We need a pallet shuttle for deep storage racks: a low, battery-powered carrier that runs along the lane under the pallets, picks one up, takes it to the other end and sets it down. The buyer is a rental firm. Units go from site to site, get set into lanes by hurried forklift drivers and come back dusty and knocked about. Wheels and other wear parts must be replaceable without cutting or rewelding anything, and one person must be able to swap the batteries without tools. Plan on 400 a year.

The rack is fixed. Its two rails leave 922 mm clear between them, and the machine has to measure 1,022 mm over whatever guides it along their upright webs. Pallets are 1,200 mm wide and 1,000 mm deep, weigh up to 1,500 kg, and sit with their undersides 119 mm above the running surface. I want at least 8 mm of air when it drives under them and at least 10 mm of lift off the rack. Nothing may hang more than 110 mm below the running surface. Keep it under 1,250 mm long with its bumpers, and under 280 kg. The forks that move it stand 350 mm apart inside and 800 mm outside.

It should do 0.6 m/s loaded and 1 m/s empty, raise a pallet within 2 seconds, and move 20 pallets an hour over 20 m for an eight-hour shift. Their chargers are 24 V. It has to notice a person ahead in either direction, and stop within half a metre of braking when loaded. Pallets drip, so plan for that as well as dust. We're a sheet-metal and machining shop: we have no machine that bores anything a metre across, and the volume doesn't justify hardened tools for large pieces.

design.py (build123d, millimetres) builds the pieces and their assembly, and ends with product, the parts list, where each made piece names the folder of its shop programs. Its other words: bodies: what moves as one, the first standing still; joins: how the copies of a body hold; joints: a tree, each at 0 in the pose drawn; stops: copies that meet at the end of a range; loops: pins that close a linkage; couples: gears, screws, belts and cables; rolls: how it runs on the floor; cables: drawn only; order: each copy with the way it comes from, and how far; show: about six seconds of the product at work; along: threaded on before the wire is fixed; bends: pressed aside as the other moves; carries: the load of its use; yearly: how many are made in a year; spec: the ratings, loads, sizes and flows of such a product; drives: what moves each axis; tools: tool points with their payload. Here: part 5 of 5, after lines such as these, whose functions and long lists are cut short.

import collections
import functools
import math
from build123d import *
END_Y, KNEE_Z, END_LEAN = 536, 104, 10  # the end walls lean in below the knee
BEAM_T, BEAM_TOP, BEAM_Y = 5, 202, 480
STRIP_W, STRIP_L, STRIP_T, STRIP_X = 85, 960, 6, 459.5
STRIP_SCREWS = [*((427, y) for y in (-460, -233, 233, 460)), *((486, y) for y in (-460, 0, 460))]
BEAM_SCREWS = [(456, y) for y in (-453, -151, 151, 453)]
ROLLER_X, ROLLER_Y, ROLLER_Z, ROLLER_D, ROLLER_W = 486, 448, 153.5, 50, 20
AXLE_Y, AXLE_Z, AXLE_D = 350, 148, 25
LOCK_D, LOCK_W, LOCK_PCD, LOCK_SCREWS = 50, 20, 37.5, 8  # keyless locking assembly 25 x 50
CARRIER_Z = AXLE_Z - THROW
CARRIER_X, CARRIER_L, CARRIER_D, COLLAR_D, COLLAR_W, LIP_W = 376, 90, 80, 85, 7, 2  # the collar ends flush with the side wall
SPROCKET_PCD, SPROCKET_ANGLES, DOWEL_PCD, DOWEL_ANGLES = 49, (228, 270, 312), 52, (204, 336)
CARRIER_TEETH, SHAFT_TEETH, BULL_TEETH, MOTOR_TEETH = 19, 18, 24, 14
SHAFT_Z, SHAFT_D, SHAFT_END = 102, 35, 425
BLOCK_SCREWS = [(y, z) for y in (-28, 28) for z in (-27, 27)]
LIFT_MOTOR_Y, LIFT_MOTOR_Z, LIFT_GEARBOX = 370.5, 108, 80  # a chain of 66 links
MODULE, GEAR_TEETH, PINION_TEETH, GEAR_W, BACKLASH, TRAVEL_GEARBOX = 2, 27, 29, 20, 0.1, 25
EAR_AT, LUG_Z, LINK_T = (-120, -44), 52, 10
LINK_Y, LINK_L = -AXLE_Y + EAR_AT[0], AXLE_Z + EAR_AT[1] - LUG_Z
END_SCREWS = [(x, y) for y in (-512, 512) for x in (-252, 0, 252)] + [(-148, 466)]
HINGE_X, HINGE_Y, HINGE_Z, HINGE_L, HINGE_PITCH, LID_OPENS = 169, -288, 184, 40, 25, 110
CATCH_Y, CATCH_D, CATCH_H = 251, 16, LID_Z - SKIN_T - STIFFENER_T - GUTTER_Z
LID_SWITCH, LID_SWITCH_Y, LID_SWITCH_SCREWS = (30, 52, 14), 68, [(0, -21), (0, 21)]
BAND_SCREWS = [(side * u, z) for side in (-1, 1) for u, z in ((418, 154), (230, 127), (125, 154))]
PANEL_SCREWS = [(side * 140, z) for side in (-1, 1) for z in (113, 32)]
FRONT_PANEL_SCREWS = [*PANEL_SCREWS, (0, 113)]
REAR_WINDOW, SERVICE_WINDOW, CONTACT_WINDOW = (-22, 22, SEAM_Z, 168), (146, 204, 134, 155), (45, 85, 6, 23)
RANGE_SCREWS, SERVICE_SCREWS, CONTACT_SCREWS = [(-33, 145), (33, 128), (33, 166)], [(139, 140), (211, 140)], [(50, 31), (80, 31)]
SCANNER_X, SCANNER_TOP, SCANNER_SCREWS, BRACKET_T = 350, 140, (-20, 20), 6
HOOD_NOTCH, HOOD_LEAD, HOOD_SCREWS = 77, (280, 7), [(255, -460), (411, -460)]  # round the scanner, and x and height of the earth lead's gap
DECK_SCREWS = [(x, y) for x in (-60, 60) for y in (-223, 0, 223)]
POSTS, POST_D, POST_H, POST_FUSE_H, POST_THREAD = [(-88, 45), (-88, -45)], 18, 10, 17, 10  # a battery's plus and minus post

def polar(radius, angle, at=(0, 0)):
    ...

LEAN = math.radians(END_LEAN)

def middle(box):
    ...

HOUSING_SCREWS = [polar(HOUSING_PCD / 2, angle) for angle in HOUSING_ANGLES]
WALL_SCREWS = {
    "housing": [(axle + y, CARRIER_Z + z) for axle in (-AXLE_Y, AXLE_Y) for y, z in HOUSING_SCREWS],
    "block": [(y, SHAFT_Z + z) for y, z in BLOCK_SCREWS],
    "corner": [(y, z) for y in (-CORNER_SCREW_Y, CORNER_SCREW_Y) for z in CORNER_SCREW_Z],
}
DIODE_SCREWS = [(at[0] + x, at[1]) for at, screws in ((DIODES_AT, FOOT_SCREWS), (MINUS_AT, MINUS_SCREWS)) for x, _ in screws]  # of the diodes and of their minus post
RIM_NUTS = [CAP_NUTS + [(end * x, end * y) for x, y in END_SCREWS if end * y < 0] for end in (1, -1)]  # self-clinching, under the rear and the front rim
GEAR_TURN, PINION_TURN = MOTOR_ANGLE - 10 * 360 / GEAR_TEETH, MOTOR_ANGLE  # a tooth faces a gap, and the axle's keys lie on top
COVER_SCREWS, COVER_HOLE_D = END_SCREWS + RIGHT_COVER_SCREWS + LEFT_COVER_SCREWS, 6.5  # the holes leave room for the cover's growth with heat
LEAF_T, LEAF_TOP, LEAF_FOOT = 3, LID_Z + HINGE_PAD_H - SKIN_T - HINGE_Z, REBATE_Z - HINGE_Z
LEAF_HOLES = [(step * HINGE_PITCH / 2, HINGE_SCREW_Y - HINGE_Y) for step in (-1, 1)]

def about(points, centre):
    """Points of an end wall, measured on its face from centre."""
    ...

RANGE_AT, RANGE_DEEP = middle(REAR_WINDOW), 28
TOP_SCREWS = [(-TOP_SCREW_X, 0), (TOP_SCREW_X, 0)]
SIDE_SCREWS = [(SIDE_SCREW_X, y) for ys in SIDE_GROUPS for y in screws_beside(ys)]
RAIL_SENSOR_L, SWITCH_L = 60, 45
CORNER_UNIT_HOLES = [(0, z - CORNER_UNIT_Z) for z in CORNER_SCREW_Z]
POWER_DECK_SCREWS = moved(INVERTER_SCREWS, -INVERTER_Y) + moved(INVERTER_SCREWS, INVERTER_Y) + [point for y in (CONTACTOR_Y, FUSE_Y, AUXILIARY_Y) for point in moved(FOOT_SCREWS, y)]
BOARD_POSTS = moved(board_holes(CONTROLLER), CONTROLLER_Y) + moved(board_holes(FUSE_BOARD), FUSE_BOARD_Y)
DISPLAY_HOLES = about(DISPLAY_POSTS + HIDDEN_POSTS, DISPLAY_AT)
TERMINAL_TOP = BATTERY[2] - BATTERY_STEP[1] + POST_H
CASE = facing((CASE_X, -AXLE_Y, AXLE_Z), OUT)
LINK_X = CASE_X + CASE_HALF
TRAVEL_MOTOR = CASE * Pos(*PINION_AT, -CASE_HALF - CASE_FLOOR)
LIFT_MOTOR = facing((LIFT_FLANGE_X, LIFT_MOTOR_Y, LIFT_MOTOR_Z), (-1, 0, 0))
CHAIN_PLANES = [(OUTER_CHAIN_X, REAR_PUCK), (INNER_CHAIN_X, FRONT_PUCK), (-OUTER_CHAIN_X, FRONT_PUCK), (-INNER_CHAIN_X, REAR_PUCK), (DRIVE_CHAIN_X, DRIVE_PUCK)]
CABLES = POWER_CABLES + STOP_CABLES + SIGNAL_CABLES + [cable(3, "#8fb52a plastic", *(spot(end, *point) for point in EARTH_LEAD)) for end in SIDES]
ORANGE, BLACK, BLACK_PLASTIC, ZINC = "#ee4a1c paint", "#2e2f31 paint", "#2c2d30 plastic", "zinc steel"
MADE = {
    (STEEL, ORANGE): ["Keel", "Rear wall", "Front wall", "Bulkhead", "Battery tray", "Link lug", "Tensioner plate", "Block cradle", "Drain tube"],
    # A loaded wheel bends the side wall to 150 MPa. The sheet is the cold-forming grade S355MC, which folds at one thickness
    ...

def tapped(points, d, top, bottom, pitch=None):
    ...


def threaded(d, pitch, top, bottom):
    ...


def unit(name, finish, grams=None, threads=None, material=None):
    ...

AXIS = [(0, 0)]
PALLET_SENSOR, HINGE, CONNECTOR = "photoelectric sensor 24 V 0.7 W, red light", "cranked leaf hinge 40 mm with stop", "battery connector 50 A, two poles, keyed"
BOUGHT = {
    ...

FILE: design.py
    "Buffer": unit("parabolic rubber buffer 50 x 50 with M10 stud", "#38383a rubber", 95, threaded(10, 1.5, 0, -15), "rubber"),
    "Cable saddle": unit("steel cable saddle 28 x 20", BLACK, material="steel"),
    "Grommet": unit("rubber grommet for a 56 mm hole", "black rubber", material="rubber"),
    "Lid catch": unit("neodymium pot magnet catch 16 x 5 with M3 thread, 40 N", ZINC, 7, tapped(AXIS, 3, CATCH_H, 0), "steel"),
    "Lid switch": unit("coded safety sensor (RFID), flat, assured on at 10 mm and off at 20, two outputs, 24 V 0.5 W", "#e2c419 plastic", 45, tapped(LID_SWITCH_SCREWS, 4, 0, -8)),
    "Lid actuator": unit("coded RFID tag 30 x 14 x 3 for mounting on steel", "#e2c419 plastic", 2),
    "Hinge base": unit(HINGE, BLACK, threads=tapped(LEAF_HOLES, 4, LEAF_FOOT + LEAF_T, LEAF_FOOT), material="zinc"),
    "Hinge leaf": unit(HINGE, BLACK, threads=tapped(LEAF_HOLES, 4, LEAF_TOP, LEAF_TOP - LEAF_T), material="zinc"),
    "Stop button": unit("latching stop push button 22 mm, stays in until released by hand, two positive break contacts, 24 V 2 A", "black plastic", 40, threaded(22, 1, 0, -16)),
    "Start button": unit("start and reset push button 22 mm, three make contacts, 24 V 2 A", "#c9c9cc plastic", 30, threaded(22, 1, 0, -16)),
    "Load button": unit("yellow push button 22 mm, 24 V 2 A", "#d9cb2a plastic", 30, threaded(22, 1, 0, -16)),
    "Status lamp": unit("LED indicator lamp 22 mm, 24 V 0.5 W", "#c9c2ad plastic", 25, threaded(22, 1, 0, -16)),
    "Lamp": unit("LED indicator lamp 14 mm, 24 V 0.4 W", "chrome", 12, threaded(14, 1, 0, -16)),
    "Panel LED": unit("LED indicator M5, 24 V 0.2 W", "white plastic", None, threaded(5, 0.8, 0, -10)),
    "Charge socket": unit("charging socket 22 mm, 24 V 16 A", "#25272c plastic", 25, threaded(22, 1, 0, -16)),
    "Button nut": unit("knurled ring nut M22 x 1", "black plastic", threads=tapped(AXIS, 22, 5, 0, 1)),
    "Lamp nut": unit("knurled ring nut M14 x 1", "chrome", threads=tapped(AXIS, 14, 5, 0, 1)),
    "Range sensor": unit("laser distance sensor 24 V 2 W", "black plastic", 120, tapped(about(RANGE_SCREWS, RANGE_AT), 3, 0, -8)),
    "Service socket": unit("service socket, three poles, CAN", "#8d8f88 plastic", 35, tapped(about(SERVICE_SCREWS, middle(SERVICE_WINDOW)), 3, 0, -8)),
    "Charge contacts": unit("charging contact block 24 V 16 A, two poles", "#77736f plastic", 45, tapped(about(CONTACT_SCREWS, middle(CONTACT_WINDOW)), 3, 0, -8)),
    "Pallet sensor": unit(PALLET_SENSOR, "#6f9fe0 plastic", 12),
    "Pallet sensor lens": unit(PALLET_SENSOR, "#7a1f3d plastic"),
    "Lift switch": unit("inductive proximity sensor M12, flush, range 4 mm, 24 V 0.3 W", "chrome", 20, threaded(12, 1, 0, 8 - SWITCH_L)),
    "Rail sensor": unit("photoelectric sensor M12, 24 V 0.5 W", "chrome", 25, threaded(12, 1, 0, 8 - RAIL_SENSOR_L)),
    "Scanner": unit("safety laser scanner 24 V 4 W, two safety outputs, a warning output, two input pairs that pick one of four fields", "#1d1e22 plastic", 800,
                    tapped([(x, 0) for x in SCANNER_SCREWS], 4, 0, -9)),
    "Radio receiver": unit("radio receiver 433 MHz with CAN, 24 V 2 W", "grey plastic", 200, tapped(CORNER_UNIT_HOLES, 6, 0, -13)),
    "Sounder": unit("piezo sounder 24 V 0.4 W", "black plastic", 70, tapped(CORNER_UNIT_HOLES, 6, 0, -13)),
    "Antenna": unit("puck antenna 433 MHz", "black plastic", 25, tapped(AXIS, 4, 0, -8)),
    "Inverter": unit("AC motor inverter 24 V, 60 A peak, with precharge, two-channel safe torque off, CAN, encoder input and brake output", "aluminium", 800, material="aluminium"),
    "Contactor": unit("DC contactor 125 A with mirror contact, coil 24 V 5 W", "black plastic", 420),
    "Main fuse": unit("bolt-down fuse 50 A in a covered holder", "#b02a20 plastic", 80),
    "Auxiliary fuse": unit("bolt-down fuse 20 A in a covered holder", "#b02a20 plastic", 80),
    "Charge diodes": unit("dual Schottky diode module 100 V 2 x 40 A, insulated base", "black plastic", 90),
    "Minus post": unit("insulated junction post M6, 48 V 100 A, with cover", "black plastic", 30),
    "Safety relay": unit("programmable safety relay 24 V 4 W, six input pairs, five output pairs, safe encoder input, CAN", "#e2c419 plastic", 350),
    "Battery strap": {**unit("webbing lifting strap 25 mm with sewn eyes", "#25272c fabric", 25, material="webbing"), "flexible": True},
    "Battery": unit("lithium iron phosphate battery 12 V 50 Ah, for two in series, with protection circuit for 100 A peaks", "#8c8f92 plastic", 7000, tapped(POSTS, 6, TERMINAL_TOP, TERMINAL_TOP - POST_THREAD)),
    "Terminal fuse": unit("battery terminal fuse 80 A, 58 V, breaks 10 kA, M6", "#b02a20 plastic", 20,
                          threaded(6, 1, 0, 2 - POST_THREAD) + tapped(AXIS, 6, POST_FUSE_H, POST_FUSE_H - POST_THREAD)),
    "Plus boot": unit("rubber terminal boot for 10 mm2, tall, red", "#c0281e rubber", material="rubber"),
    "Minus boot": unit("rubber terminal boot for 10 mm2, black", "black rubber", material="rubber"),
    "Edge trim": unit("clip-on rubber edge trim for 2 mm sheet", "black rubber", material="rubber"),
    "Battery socket": unit(CONNECTOR + ", socket", "#c0281e plastic", 45),
    "Battery plug": unit(CONNECTOR + ", plug", "#c0281e plastic", 35),
}


def some(name, count, first=0):
    """The names of count copies, after the first so many."""
    return [f"{name}-{first + k + 1}" for k in range(count)]


def of(index, *names, each=1):
    """The copies that belong to one corner or one side."""
    return [copy for name in names for copy in some(name, each, index * each)]


def one(*names):
    return of(0, *names)


def joined(how, first, *others):
    return [[first, other, how] for other in others]


def paired(how, firsts, seconds):
    return [[first, second, how] for first, second in zip(firsts, seconds)]


X, UP, DOWN, BACK, AHEAD = [1, 0, 0], [0, 0, 1], [0, 0, -1], [0, -1, 0], [0, 1, 0]
CORNER_NAMES, CORNER_SIDE, CORNER_END = ["right rear", "right front", "left front", "left rear"], [1, 1, -1, -1], [-1, 1, 1, -1]
BEAMS = one("Right beam", "Left beam")
SIDE_CHAINS = ["Side chain-1", *some("Front side chain", 2), "Side chain-2"]
LIFT_JOINTS = ["lift", *(f"{name} carrier" for name in CORNER_NAMES[1:])]
MIDDLE_X = CARRIER_X + CARRIER_L / 2


def sprocket_of(corner):
    return f"{('Short', 'Long')[corner % 2]} sprocket-{corner // 2 + 1}"


def sprocket_screws(corner):
    return of(corner // 2, f"{('Short', 'Long')[corner % 2]} sprocket screw", each=len(SPROCKET_ANGLES))


def wheel_of(corner):
    return [*of(corner, "Wheel hub", "Wheel tread", "Locking assembly", "Inner spacer", "Wheel bearing inner", "Main bearing inner"), *of(corner, "Lock screw", each=LOCK_SCREWS)]


BODIES = {
    "body": ["Keel-1"],
    **{f"{name} carrier": [*of(k, "Carrier", "Retainer", "Outer spacer", "Wheel bearing outer", "Main bearing outer"), *of(k, "Sprocket dowel", each=2), sprocket_of(k), *sprocket_screws(k)] for k, name in enumerate(CORNER_NAMES)},
    "drive axle": [*one("Drive axle", "Axle gear", "Gear screw"), *some("Axle key", 3), *some("Joint screw", 4), *wheel_of(0), *wheel_of(3),
                   *of(0, "Case bearing inner", "Universal joint", "Drive stub", "Axle sleeve", "Stub clip", each=2)],
    **{f"{CORNER_NAMES[k]} wheel": [f"Stub axle-{k}", *wheel_of(k)] for k in (1, 2)},
    "gear case": [*one("Gear case", "Case cover", "Travel gearmotor", "Filler screw"), *of(0, "Case bearing outer", "Pinion bearing outer", "Case dowel", each=2),
                  *of(0, "Case screw", "Travel flange screw", each=4), "Shoulder screw-2"],
    "travel motor": [*one("Travel output", "Pinion", "Pinion washer", "Pinion screw"), *some("Pinion bearing inner", 2)],
    "torque link": one("Torque link"),
    "lift shaft": [*one("Lift shaft", "Bull sprocket", "Bull key", "Shaft guard"), *some("Set screw", 3), *of(0, "Key", "Twin sprocket", "Shaft sleeve", "Shaft bearing inner", each=2)],
    "lift motor": [*one("Lift output", "Motor sprocket", "Support bearing inner"), "Set screw-4"],
    **{f"{name} roller": of(k, "Guide roller", "Roller bearing outer", "Circlip") for k, name in enumerate(CORNER_NAMES)},
    "lid": [*one("Lid", "Lid actuator"), *of(0, "Hinge leaf", "Lid stiffener", "Actuator screw", each=2), *some("Hinge screw", 4, 4), *some("Stiffener screw", 6)],
}

CLINCHED = {  # the self-clinching nuts of each sheet
    **{wall: [*some("Rim nut", len(RIM_NUTS[k]), k * len(RIM_NUTS[0])), *of(k, "Band nut", each=len(BAND_SCREWS)), *some("Panel nut", len(screws), k * len(PANEL_SCREWS))]
       for k, (wall, screws) in enumerate((("Rear wall-1", PANEL_SCREWS), ("Front wall-1", FRONT_PANEL_SCREWS)))},
    "Top holder-1": some("Holder nut", len(TOP_SCREWS)),
    **{holder: some("Holder nut", 4, len(TOP_SCREWS) + 4 * k) for k, holder in enumerate(["Front holder-1", *some("Middle holder", 2)])},
    **{f"{sheet}-{k + 1}": of(k, nut, each=2) for sheet, nut in (("Battery crate", "Crate nut"), ("Chain guard", "Guard nut")) for k in range(2)},
}

JOINS = [
    # MIG seams
    *joined("weld", "Keel-1", *of(0, "Side pan", "Bulkhead", "Battery tray", each=2), *one("Rear wall", "Front wall", "Link lug")),
    *(join for pan in some("Side pan", 2) for join in joined("weld", pan, *some("Bulkhead", 2), *one("Rear wall", "Front wall"))),
    ["Motor web-1", "Side pan-2", "weld"], ["Motor web-1", "Bulkhead-2", "weld"], *paired("weld", some("Battery tray", 2), some("Bulkhead", 2)),
    *(join for k in range(2) for join in joined("weld", f"Side pan-{k + 1}", *of(k, "Block cradle"), *of(k, "Drain tube", each=2))),
    *(join for k, beam_copy in enumerate(BEAMS) for join in joined("weld", beam_copy, *of(k, "Leading cap", "Trailing cap"), *of(k, "Scraper tab", "Roller shelf", each=2))),
    *(join for k in range(2) for join in joined("press", f"Side pan-{k + 1}", *of(k, "Deck standoff", each=len(DECK_SCREWS)))),
    *([f"Tensioner plate-{k + 1}", f"Side pan-{1 + (x < 0)}", "weld"] for k, (x, _) in enumerate(CHAIN_PLANES)),
    *(join for holder, nuts in CLINCHED.items() for join in joined("press", holder, *nuts)),
    *joined("press", "Control deck-1", *some("Board standoff", len(BOARD_POSTS))),
    *(join for k in range(2) for join in joined("snap", f"Bulkhead-{k + 1}", *of(k, "Grommet", each=2))),
    *(join for k in range(4) for join in joined("press", f"Housing-{k + 1}", *of(k, "Needle bearing", each=2), *of(k, "Shaft seal", "Housing dowel"))),
    *(join for k in range(4) for join in joined("press", f"Carrier-{k + 1}", *of(k, "Sprocket dowel", each=2))),
    *paired("overmould", some("Wheel tread", 4), some("Wheel hub", 4)),
    *paired("clamp", some("Locking assembly", 4), some("Wheel hub", 4)),
    *paired("clamp", some("Locking assembly", 4), ["Drive stub-1", *some("Stub axle", 2), "Drive stub-2"]),
    *paired("snap", some("Stub clip", 2), some("Drive stub", 2)),
    *paired("press", some("Guide roller", 4), some("Roller bearing outer", 4)),
    *paired("snap", some("Circlip", 4), some("Guide roller", 4)),
    *joined("press", "Lift shaft-1", *some("Shaft bearing inner", 2)),
    *joined("press", "Axle gear-1", *some("Case bearing inner", 2)),
    *joined("press", "Pinion-1", *some("Pinion bearing inner", 2)),
    *paired("press", one("Motor sprocket", "Motor plate"), one("Support bearing inner", "Support bearing outer")),
    *joined("press", "Gear case-1", *some("Case dowel", 2)),
    *paired("glue", one("Rear pane", "Front pane"), one("Rear band", "Front band")),
    *paired("glue", one("Rear gasket", "Front gasket", "Right gasket", "Left gasket", "Lid seal"), one("Rear wall", "Front wall", "Right beam", "Left beam", "Cover")),
    *paired("rests", some("Battery", 2), some("Battery crate", 2)),
    *paired("rests", some("Battery crate", 2), some("Battery tray", 2)),
    *(join for boot in ("Plus boot", "Minus boot") for join in paired("press", some(boot, 2), some("Battery", 2))),
    *paired("clamp", some("Edge trim", 2), some("Battery crate", 2)),
    *paired("snap", some("Battery plug", 2), some("Battery socket", 2)),
]


def hinge(name, on, moves, at, axis=X, **more):
    return {"name": name, "type": "hinge", "on": on, "moves": moves, "at": list(at), "axis": axis, **more}


def at_corner(k, x, y, z):
    return CORNER_SIDE[k] * x, CORNER_END[k] * y, z


JOINTS = [
    *(hinge(LIFT_JOINTS[k], "body", f"{name} carrier", at_corner(k, MIDDLE_X, AXLE_Y, CARRIER_Z), **({} if k else {"range": [0, 180]})) for k, name in enumerate(CORNER_NAMES)),
    hinge("lift shaft", "body", "lift shaft", (0, 0, SHAFT_Z)),
    hinge("lift motor", "body", "lift motor", LIFT_MOTOR.position),
    hinge("gear case", "right rear carrier", "gear case", CASE.position),
    hinge("travel", "gear case", "drive axle", CASE.position),
    hinge("travel motor", "gear case", "travel motor", TRAVEL_MOTOR.position),
    hinge("torque link", "body", "torque link", (LINK_X + LINK_T / 2, LINK_Y, LUG_Z)),
    *(hinge(f"{CORNER_NAMES[k]} wheel", f"{CORNER_NAMES[k]} carrier", f"{CORNER_NAMES[k]} wheel", at_corner(k, MIDDLE_X, AXLE_Y, AXLE_Z)) for k in (1, 2)),
    *(hinge(f"{name} roller", "body", f"{name} roller", at_corner(k, ROLLER_X, ROLLER_Y, ROLLER_Z), UP) for k, name in enumerate(CORNER_NAMES)),
    hinge("lid", "body", "lid", (0, HINGE_Y, HINGE_Z), range=[0, LID_OPENS], holds_by="hand"),  # two magnets hold it shut, and its weight holds it open
]

COUPLES = [
    {"follows": "lift shaft", "drive": "lift", "ratio": CARRIER_TEETH / SHAFT_TEETH, "between": ["Twin sprocket-1", sprocket_of(0)], "belt": SIDE_CHAINS[0]},
    *({"follows": LIFT_JOINTS[k], "drive": "lift shaft", "ratio": SHAFT_TEETH / CARRIER_TEETH, "between": [sprocket_of(k), f"Twin sprocket-{k // 2 + 1}"], "belt": SIDE_CHAINS[k]} for k in (1, 2, 3)),
    {"follows": "lift motor", "drive": "lift shaft", "ratio": BULL_TEETH / MOTOR_TEETH, "between": one("Motor sprocket", "Bull sprocket"), "belt": "Drive chain-1"},
    {"follows": "travel motor", "drive": "travel", "ratio": -GEAR_TEETH / PINION_TEETH, "between": one("Pinion", "Axle gear")},
]

# Each motor gives 0.73 N m up to 3000 rpm, and three times that for a few seconds.
# Lift: 90 N m rated and 269 peak. Under 1500 kg the eccentrics ask 190 N m at mid-stroke, and none at either end, where they stop.
#   That is 104 N m at the gearbox, and 2.9 kN in the drive chain, which the support bearing takes; 10B-1 lasts at 3.3 kN, and breaks at 22.2.
#   A switch trips about 40 degrees before each end, and the encoder counts the rest. Stopped half way, the load asks 1.3 N m of the brake.
# Travel: 16 N m rated and 47 peak. Rolling asks 13 N m under 1500 kg, at 0.7 m/s and 3100 rpm; the rest gives 0.4 m/s2.
#   Empty, the inverter weakens the field and runs on to 1.1 m/s. The brake stops the loaded shuttle in 0.4 m.
MOTOR_NM, MOTOR_RPM, EMPTY_RPM, OVERLOAD = 0.73, 3000, 4880, 3
LIFT_RATIO = LIFT_GEARBOX * BULL_TEETH / MOTOR_TEETH * CARRIER_TEETH / SHAFT_TEETH
TRAVEL_RATIO = TRAVEL_GEARBOX * GEAR_TEETH / PINION_TEETH
PAYLOAD = 1500


def drive(joint, by, ratio, efficiency, rpm):
    rated = MOTOR_NM * ratio * efficiency
    return {"joint": joint, "by": by, "rated": round(rated, 1), "peak": round(OVERLOAD * rated), "speed": round(rpm * 6 / ratio), "brake": True}


def put(names, way=None, travel=60):
    return {"put": names, "from": list(way), "travel": travel} if way else {"put": names}


def group(name, *steps):
    return {"group": name, "steps": list(steps)}


def outward(side):
    return [side, 0, 0]


def off_slope(end, way=1):
    """Square to the leaning part of an end wall."""
    return [0, way * end * math.cos(LEAN), -way * math.sin(LEAN)]


def with_nuts(sheet, way=DOWN):
    """A sheet, and its nuts pressed in from one side."""
    return [put([sheet]), put(CLINCHED[sheet], way, 15)]


def hood_steps(k, *path):
    """The front hood goes in round the motor web while the tub is empty, the rear one after the torque link's screws."""
    yield {"put": of(k, "Scanner hood"), "path": list(path)}
    yield put(of(k, "Hood screw", each=len(HOOD_SCREWS)), UP, 170)


def tub_steps():
    yield put(["Keel-1"])
    for k, side in enumerate((1, -1)):
        yield group(f"side pan {k + 1}", put(of(k, "Side pan")), put(of(k, "Deck standoff", each=len(DECK_SCREWS)), DOWN, 15))
        yield put([f"@side pan {k + 1}"], outward(side))
    yield put(some("Bulkhead", 2), UP, 220)
    yield put(some("Battery tray", 2), UP, 220)
    yield put([*one("Motor web", "Link lug"), *some("Block cradle", 2), *some("Tensioner plate", len(CHAIN_PLANES)), *some("Drain tube", 4)], UP, 220)
    for k, (name, way, screws) in enumerate((("Rear wall", BACK, PANEL_SCREWS), ("Front wall", AHEAD, FRONT_PANEL_SCREWS))):
        nuts, rim = CLINCHED[f"{name}-1"], len(RIM_NUTS[k])
        leaning = [nut for nut, (_, z) in zip(nuts[rim:], BAND_SCREWS + screws) if z < KNEE_Z]
        yield group(name.lower(), put(one(name)), put(nuts[:rim], DOWN, 10), put([nut for nut in nuts[rim:] if nut not in leaning], [0, -way[1], 0], 10), put(leaning, off_slope(way[1], -1), 10))
        yield put([f"@{name.lower()}"], way, 100)
    yield put(some("Grommet", 2), AHEAD, 15)
    yield put(some("Grommet", 2, 2), BACK, 15)
    yield put(one("Charge diodes", "Minus post"), UP, 200)
    yield put(some("Diode screw", len(DIODE_SCREWS)), UP, 20)
    yield put(some("Cable saddle", 3), UP, 170)
    yield put(some("Saddle screw", 6), UP, 20)
    for k, side in enumerate((1, -1)):
        for names, under_rim in ((of(k, "Scanner shade", each=2), 70), (of(k, "Shade screw", each=2), 70), (of(k, "Earth washer"), 25), (of(k, "Earth screw"), 25)):
            yield {"put": names, "path": [[0, 0, 15], [0, under_rim * side, 0], [0, 0, 170]]}
    yield from hood_steps(1, [0, 0, 60], [150, 0, 0], [0, -100, 0], [0, 0, 120])


def end_steps():
    yield put(one("Range sensor", "Service socket"), AHEAD, 40)
    yield put(["Charge contacts-1"], off_slope(-1, -1), 30)
    yield put(["Pocket-1"], off_slope(1, -1), 110)
    yield put(some("Fitting screw", 5), BACK, 15)
    yield put(some("Fitting screw", 2, 5), off_slope(-1), 15)
    yield put(some("Pocket screw", 4), off_slope(1), 15)
    yield put(some("Display post", 2, 2), BACK, 110)
    yield put(some("Fitting screw", 2, 7), AHEAD, 15)
    yield put(["Rear pane-1"], BACK, 15)
    yield put(["Front pane-1"], AHEAD, 15)
    for k, (name, way) in enumerate((("Rear", BACK), ("Front", AHEAD))):
        yield put([f"{name} band-1"], way, 20)
        yield put([f"{name} panel-1"], way, 20)
        yield put(of(k, "Band screw", each=len(BAND_SCREWS)), way, 15)
        for j, (_, z) in enumerate(FRONT_PANEL_SCREWS if k else PANEL_SCREWS):
            yield put([f"Panel screw-{k * len(PANEL_SCREWS) + j + 1}"], way if z > KNEE_Z else off_slope(way[1]), 15)
    yield put(some("Front bar", 2), off_slope(1), 30)
    yield put(some("Bar screw", 4), off_slope(1, -1), 110)
    yield put(["Charge socket-1", *some("Lamp", 2), *some("Panel LED", 2)], BACK, 50)
    yield put(["Button nut-1", *some("Lamp nut", 2)], AHEAD, 40)
    yield put([*one("Stop button", "Start button"), *some("Lamp", 3, 2)], AHEAD, 60)
    yield put([*some("Button nut", 2, 1), *some("Lamp nut", 3, 2)], BACK, 50)
    yield put(["Status lamp-1", *some("Load button", 2)], off_slope(1), 50)
    yield put(some("Button nut", 3, 3), off_slope(1, -1), 40)
    yield put(some("Display post", 2), BACK, 110)
    yield put(some("Post screw", 2), AHEAD, 20)
    yield {"put": ["Display board-1"], "path": [[0, -1, 0], [0, 0, -3], [0, -110, 0]]}
    yield put(some("Board screw", len(DISPLAY_HOLES), len(BOARD_POSTS)), BACK, 110)
    yield group("top sensors", *with_nuts("Top holder-1"), *(put(of(k, "Pallet sensor", "Pallet sensor lens"), UP, 30) for k in range(2)), put(["Top plate-1"], UP, 20))
    yield {"put": ["@top sensors"], "path": [[0, 0, -5], [0, -100, 0], [0, 0, 60]]}
    yield put(some("Top sensor screw", 2), UP, 20)


def wheel_unit_steps(k):
    """A housing, its carrier and the wheel's bearings are built up on the bench; they go into the side wall from inside, and are screwed fast."""
    out, back, name, needles = outward(CORNER_SIDE[k]), outward(-CORNER_SIDE[k]), f"{CORNER_NAMES[k]} unit", of(k, "Needle bearing", each=2)
    yield group(name, put(of(k, "Housing")), *(put([copy], out, 100) for copy in (needles[0], *of(k, "Needle spacer"), needles[1], *of(k, "Thrust washer", "Shaft seal", "Housing dowel", "Carrier"))),
                put(of(k, "Main bearing inner", "Main bearing outer"), back, 100), put(of(k, "Outer spacer", "Inner spacer"), back, 100), put(of(k, "Wheel bearing inner", "Wheel bearing outer"), back, 40),
                put(of(k, "Sprocket dowel", each=2), back, 25), put(of(k, "Retainer"), back, 25), put([sprocket_of(k)], back, 25), put(sprocket_screws(k), back, 70))
    yield {"put": [f"@{name}"], "path": [[-27 * CORNER_SIDE[k], 0, 0], [0, 0, 160]]}
    yield put(of(k, "Wall screw", each=len(HOUSING_SCREWS)), out, 25)


def lift_steps():
    steps = [put(["Lift shaft-1"]), put(["Bull key-1"], UP, 15), put(["Bull sprocket-1"], outward(-1), 170), put(["Shaft guard-1"], outward(1), 700), put(some("Key", 2), UP, 15)]
    for k, side in enumerate((1, -1)):
        steps += [put(of(k, "Twin sprocket"), outward(side), 120), put(of(k, "Shaft sleeve"), outward(side), 90),
                  put(of(k, "Shaft bearing inner", "Shaft bearing outer"), outward(side), 35), put(of(k, "Bearing block"), outward(side), 35)]
    yield group("lift shaft", *steps, put(some("Set screw", 3), UP, 25))
    yield put(["@lift shaft"], UP, 180)
    for k, side in enumerate((1, -1)):
        yield put(of(k, "Block screw", each=len(BLOCK_SCREWS)), outward(side), 25)
    for k in range(4):
        yield from wheel_unit_steps(k)
    for k, (x, _) in enumerate(CHAIN_PLANES):
        side = 1 if x > 0 else -1
        yield group(f"tensioner {k + 1}", put(of(k, "Tensioner spindle")), put(of(k, "Tensioner puck"), outward(side), 20))
        yield put([f"@tensioner {k + 1}"], UP, 160)
        yield {"put": of(k, "Tensioner slider"), "path": [[6 * side, 0, 0], [0, 0, 160]]}
        yield put(of(k, "Puck screw"), outward(-side), 35)
    yield from (put([f"Stub axle-{k}"], outward(-CORNER_SIDE[k]), 190) for k in (1, 2))
    yield group("motor plate", put(["Motor plate-1"]), put(one("Support bearing inner", "Support bearing outer"), outward(-1), 40), put(["Motor sprocket-1"], outward(-1), 40))
    yield group("lift gearmotor", put(one("Lift gearmotor", "Lift output")), put(["@motor plate"], outward(-1), 60), put(some("Lift flange screw", 4), outward(-1), 60), put(["Set screw-4"], BACK, 20))
    yield put(["@lift gearmotor"], UP, 160)
    yield from ({"put": some(name, 4), "path": [[350, 0, 0], [0, 0, 160]]} for name in ("Web washer", "Web screw"))
    yield from ({"put": [chain], "in_place": "threaded"} for chain in [*SIDE_CHAINS, "Drive chain-1"])


def travel_steps():
    """The drive is built on the bench with its axle and joints, and goes down between the two rear carriers."""
    right, left, over_keys = outward(1), outward(-1), (0, *polar(1, GEAR_TURN))
    bearings = lambda k, name: of(k, f"{name} bearing inner", f"{name} bearing outer")
    yield group("axle gear", put(["Axle gear-1"]), put(bearings(0, "Case"), left, 20))
    yield group("pinion", put(["Pinion-1"]), put(bearings(0, "Pinion"), left, 20), put(bearings(1, "Pinion"), right, 20))
    yield group("axle", put(["Drive axle-1"]), put(["Axle key-3"], over_keys, 15))
    yield group("travel drive", put(["Gear case-1"]), put(one("Travel gearmotor", "Travel output"), left, 50), put(some("Travel flange screw", 4), right, 55),
                *(put([copy], right, 45) for copy in ("@axle gear", "@pinion", *one("Pinion washer", "Pinion screw"))),
                put(bearings(1, "Case"), right, 45), put(some("Case dowel", 2), right, 25), put(["Case cover-1"], right, 45), put([*some("Case screw", 4), "Filler screw-1"], right, 30),
                put(["@axle"], right, 330), put(["Gear screw-1", *some("Axle key", 2)], over_keys, 15), put(["Universal joint-1"], right, 35), put(["Universal joint-2"], left, 35),
                put(["Joint screw-1", "Joint screw-3"], over_keys, 20))
    yield from (put(of(k, "Axle sleeve"), way, 60) for k, way in enumerate((left, right)))
    yield put(["@travel drive"], UP, 160)
    yield from (put(of(k, "Drive stub"), way, 220) for k, way in enumerate((right, left)))
    yield put([*some("Stub clip", 2), "Joint screw-2", "Joint screw-4"], over_keys, 40)
    yield put(["Torque link-1"], right, 40)
    yield put(some("Shoulder screw", 2), right, 30)
    yield from hood_steps(0, [0, 32, 0], [0, 0, 170])
    for k in range(4):
        out = outward(CORNER_SIDE[k])
        yield group(f"{CORNER_NAMES[k]} wheel", put(of(k, "Wheel hub")), {"put": of(k, "Wheel tread"), "in_place": "poured"})
        yield from (put([f"@{CORNER_NAMES[k]} wheel"], out, 50), put(of(k, "Locking assembly"), out, 40), put(of(k, "Lock screw", each=LOCK_SCREWS), out, 30))


def electric_steps():
    yield group("lift switches", put(["Switch bracket-1"]), put(some("Lift switch", 2), outward(1), 50), put(some("Sensor nut", 2), outward(-1), 45), put(some("Sensor nut", 2, 2), outward(1), 30))
    yield {"put": ["@lift switches"], "path": [[-10, 0, 0], [0, 0, 180]]}
    yield put(["Cable saddle-4"], UP, 170)
    yield put(some("Bracket screw", 2), UP, 170)
    for k, side in enumerate((1, -1)):
        yield put(of(k, "Rail sensor"), outward(side), 70)
        yield put([f"Sensor nut-{5 + 2 * k}"], outward(-side), 25)
        yield put([f"Sensor nut-{6 + 2 * k}"], outward(side), 50)
        yield group(f"scanner {k + 1}", put(of(k, "Scanner")), put(of(k, "Scanner bracket"), UP, 120), put(of(k, "Scanner screw", each=2), UP, 20))
        yield {"put": [f"@scanner {k + 1}"], "path": [[0, 25 * side, 0], [0, 0, 170]]}
        yield {"put": one(("Radio receiver", "Sounder")[k]), "path": [[0, -20 * side, 0], [0, 0, 150]]}
        yield put(of(k, "Corner screw", each=len(WALL_SCREWS["corner"])), outward(side), 25)
        yield group(f"chain guard {k + 1}", *with_nuts(f"Chain guard-{k + 1}", outward(-side)))
        yield put([f"@chain guard {k + 1}"], UP, 180)
        yield put(of(k, "Guard screw", each=2), outward(side), 20)
        yield from (put([copy], [0, way * side, 0], 15) for copy, way in zip(of(k, "Tab screw", each=2), (1, -1)))


def deck_steps():
    feet = len(POWER_DECK_SCREWS)
    yield group("power deck", put(["Power deck-1"]), put([*some("Inverter", 2), *one("Contactor", "Main fuse", "Auxiliary fuse")], UP), put(some("Foot screw", feet), UP))
    yield group("control deck", put(["Control deck-1"]), put(some("Board standoff", len(BOARD_POSTS)), DOWN, 20), put(one("Controller board", "Fuse board", "Safety relay"), UP),
                put([*some("Board screw", len(BOARD_POSTS)), *some("Foot screw", 2, feet)], UP))
    yield from (put([f"@{name} deck"], UP, 190) for name in ("power", "control"))
    yield put(some("Deck screw", 2 * len(DECK_SCREWS)), UP, 20)


def beam_steps(k):
    """A beam comes from the side, over the wheels, and is lowered on to the side wall."""
    side, own = (1, -1)[k], (2 * k, 2 * k + 1)
    steps = [put([BEAMS[k]]), put(of(k, "Leading cap"), [0, side, 0]), put(of(k, "Trailing cap"), [0, -side, 0]), put(of(k, "Scraper tab", each=2), DOWN, 40),
             put(of(k, "Roller shelf", each=2), outward(side), 40)]
    for c in own:
        end = [0, CORNER_END[c], 0]
        yield group(f"{CORNER_NAMES[c]} roller", put(of(c, "Guide roller")), put(of(c, "Roller bearing inner", "Roller bearing outer"), DOWN, 25), put(of(c, "Circlip"), DOWN, 15), put(of(c, "Roller spacer"), DOWN, 15))
        steps += [put([f"@{CORNER_NAMES[c]} roller"], outward(side)), put(of(c, "Roller pin"), UP, 70), put(of(c, "Buffer"), end, 25),
                  put(of(c, "Scraper"), DOWN, 30), put(of(c, "Scraper screw", each=2), end, 12)]
    yield group(BEAMS[k].lower()[:-2], *steps)
    yield {"put": ["@" + BEAMS[k].lower()[:-2]], "path": [[0, 0, 14], [220 * side, 0, 0]]}
    yield put([*of(k, "Beam screw", each=len(BEAM_SCREWS)), *of(k, "Cap screw", each=2)], UP, 25)
    yield put(of(k, "Friction strip"), UP, 20)
    yield put(of(k, "Strip screw", each=len(STRIP_SCREWS)), UP, 20)


def cover_steps():
    yield put(one("Rear gasket", "Front gasket", "Right gasket", "Left gasket"), UP, 30)
    yield put(some("Stop washer", len(COVER_SCREWS)), UP, 15)
    for k in range(2):
        yield group(f"battery pack {k + 1}", *with_nuts(f"Battery crate-{k + 1}", outward(1)), put(of(k, "Battery"), UP, 160), put(of(k, "Battery socket"), outward(-1), 30),
                    put(of(k, "Socket screw", each=2), outward(-1), 30), put(of(k, "Edge trim", "Terminal fuse"), UP, 40), put(of(k, "Terminal screw", each=2), UP, 20),
                    put(of(k, "Plus boot", "Minus boot"), UP, 45), {"put": of(k, "Battery strap", each=2), "in_place": "threaded"})
        yield put([f"@battery pack {k + 1}"], UP, 220)
    yield put(some("Battery plug", 2), BACK, 20)
    yield group("lid", put(["Lid-1"]), put(some("Lid stiffener", 2), DOWN, 15), put(some("Stiffener screw", 6), UP, 15),
                put(["Lid actuator-1"], DOWN, 15), put(some("Actuator screw", 2), DOWN, 15))
    yield group("cover", put(["Cover-1"]), put(one("Antenna", "Lid switch"), DOWN, 30), put([*one("Antenna screw", "Lid seal"), *of(0, "Switch screw", "Lid catch", each=2)], UP, 30),
                *(put(of(k, "Hinge base", "Hinge leaf"), UP, 30) for k in range(2)), put([*some("Hinge screw", 4), *some("Catch screw", 2)], DOWN, 15), put(["@lid"], UP, 40), put(some("Hinge screw", 4, 4), UP, 15))
    yield put(["@cover"], UP, 60)
    yield put(some("Cover screw", len(END_SCREWS) + 6), UP, 20)
    holders = ["Front holder-1", *some("Middle holder", 2)]
    yield from (group(f"holder {k + 1}", *with_nuts(holder)) for k, holder in enumerate(holders))
    yield group("side sensors", put(["Sensor strip-1"]), *(put(of(k, "Pallet sensor", "Pallet sensor lens"), DOWN, 20) for k in range(2, 6)),
                *(put([f"@holder {k + 1}"], DOWN, 30) for k in range(len(holders))), put(some("Side sensor screw", len(SIDE_SCREWS)), UP, 15))
    yield put(["@side sensors"], UP, 40)
    yield put(some("Sensor strip screw", 2), UP, 20)


product = {
    "name": "BT pallet shuttle",
    "yearly": 400,
    "pieces": {**{name: {"folder": name.lower().replace(" ", "_"), "material": material, "finish": finish} for (material, finish), names in MADE.items() for name in names}, **BOUGHT},
    "bodies": BODIES,
    "joins": JOINS,
    "joints": JOINTS,
    "bends": [one("Lid seal", "Lid")],
    "stops": [{"joint": "lid", "at": 0, "between": one("Lid stiffener", "Lid catch")}, {"joint": "lid", "at": LID_OPENS, "between": one("Hinge leaf", "Hinge base")}],
    "loops": [{"between": ["torque link", "gear case"], "at": [LINK_X + LINK_T / 2, LINK_Y, LUG_Z + LINK_L], "axis": X}],
    "couples": COUPLES,
    "drives": [drive("lift", one("Lift gearmotor", "Lift output"), LIFT_RATIO, 0.85, MOTOR_RPM), drive("travel", one("Travel gearmotor", "Travel output"), TRAVEL_RATIO, 0.93, EMPTY_RPM)],
    "tools": [{"on": "Friction strip-1", "at": [0, 0, BEAM_TOP + STRIP_T], "payload_kg": PAYLOAD}],  # the pallet lies on both strips
    "carries": [{"on": some("Friction strip", 2), "newtons": round(PAYLOAD * 9.81)}],
    # It rolls on the rack's two rails, 98 mm above its keel, and not on the floor
    "rolls": {"along": AHEAD, "wheels": [["travel", "Wheel tread-1", "Wheel tread-4"], ["right front wheel", "Wheel tread-2"], ["left front wheel", "Wheel tread-3"]], "driven_by": "travel"},
    # Rails
    #   24 V, 50 A: the two batteries in series, through an 80 A fuse on each plus post, their plugs and the main fuse (10 mm2); the plugs are the isolator
    #   24 V, 50 A, switched: through the contactor to both inverters (10 mm2), which precharge before it closes
    #   24 V, 20 A: through the auxiliary fuse to the fuse board (2.5 mm2)
    #   24 V, 3 A twice, switched: through the fuse board's latch relay to the controller, and to the safety relay with the scanners
    #     The start button pulls the latch in and the controller holds it; it lets go on a long press, after an idle hour, or under 22 V
    #   28.8 V, 10 A of charge: from the charge socket or the contacts, through a diode each and a 15 A fuse (2.5 mm2)
    #     Their minus leads meet on the minus post, and return to the fuse board's charge terminal (2.5 mm2)
    #   5 V, 0.5 A and 3.3 V, 0.2 A: made on the controller board and on the display board, from up to 72 V
    # Loads
    #   travel and lift motor: an inverter each, 60 A peak, by three orange cores of 4 mm2
    #   their brakes and encoders: the same inverter, by a black cable; only the safety relay feeds its brake output
    #   stop button, lid switch and two scanners: an input pair each of the safety relay, by yellow cables
    #     The stop button latches; once it is released, the drives stay off until the start button resets the relay
    #   the scanners' warnings, the reset and the contactor's mirror contact: its fifth and sixth input pair
    #   the travel motor's safety encoder: its encoder input, by a yellow cable of its own
    #   both scanners' field inputs: its fourth and fifth output pair, in the scanners' twelve-core cables
    #     From the encoder it picks one of four cases: ahead or back, fast or creeping. Only the leading scanner has the long field,
    #     and only when fast, so that the shuttle can always creep away. A warning goes on to the controller, which slows down
    #   both inverters' torque-off inputs and brake feeds: an output pair each; a scanner stops travel only
    #   the contactor's coil: the third output pair; its mirror contact must close before the next start
    #   inverters, safety relay, radio, display board and service socket: the controller's CAN sockets, by cables with 24 V
    #   lift switches, rail sensors, range sensor and four pallet sensors: the controller's inputs, by three-core cables
    #   rear lamps, LEDs and sounder: the controller's outputs, by two-core cables
    #   front buttons, front lamps and the two top sensors: the display board
    #   the scanners' cases: the tub, by a green lead to an earth screw; neither pole of the battery touches the tub
    "cables": CABLES,
    "order": [*tub_steps(), *end_steps(), *deck_steps(), *lift_steps(), *travel_steps(), *electric_steps(), *beam_steps(0), *beam_steps(1), *cover_steps()],
    "show": [{"move": {"travel": -900}, "seconds": 1.3}, {"move": {"lift": 180}, "seconds": 1.5}, {"move": {"travel": 0}, "seconds": 1.3}, {"move": {"lift": 0}, "seconds": 1.5},
             {"move": {"lid": LID_OPENS}, "seconds": 1}, {"move": {"lid": 0}, "seconds": 0.8}],
    "spec": {"size": [1022, 1100, 208], "grams": 220000, "volts": 24, "watts": 460, "run_hours": 8},
}
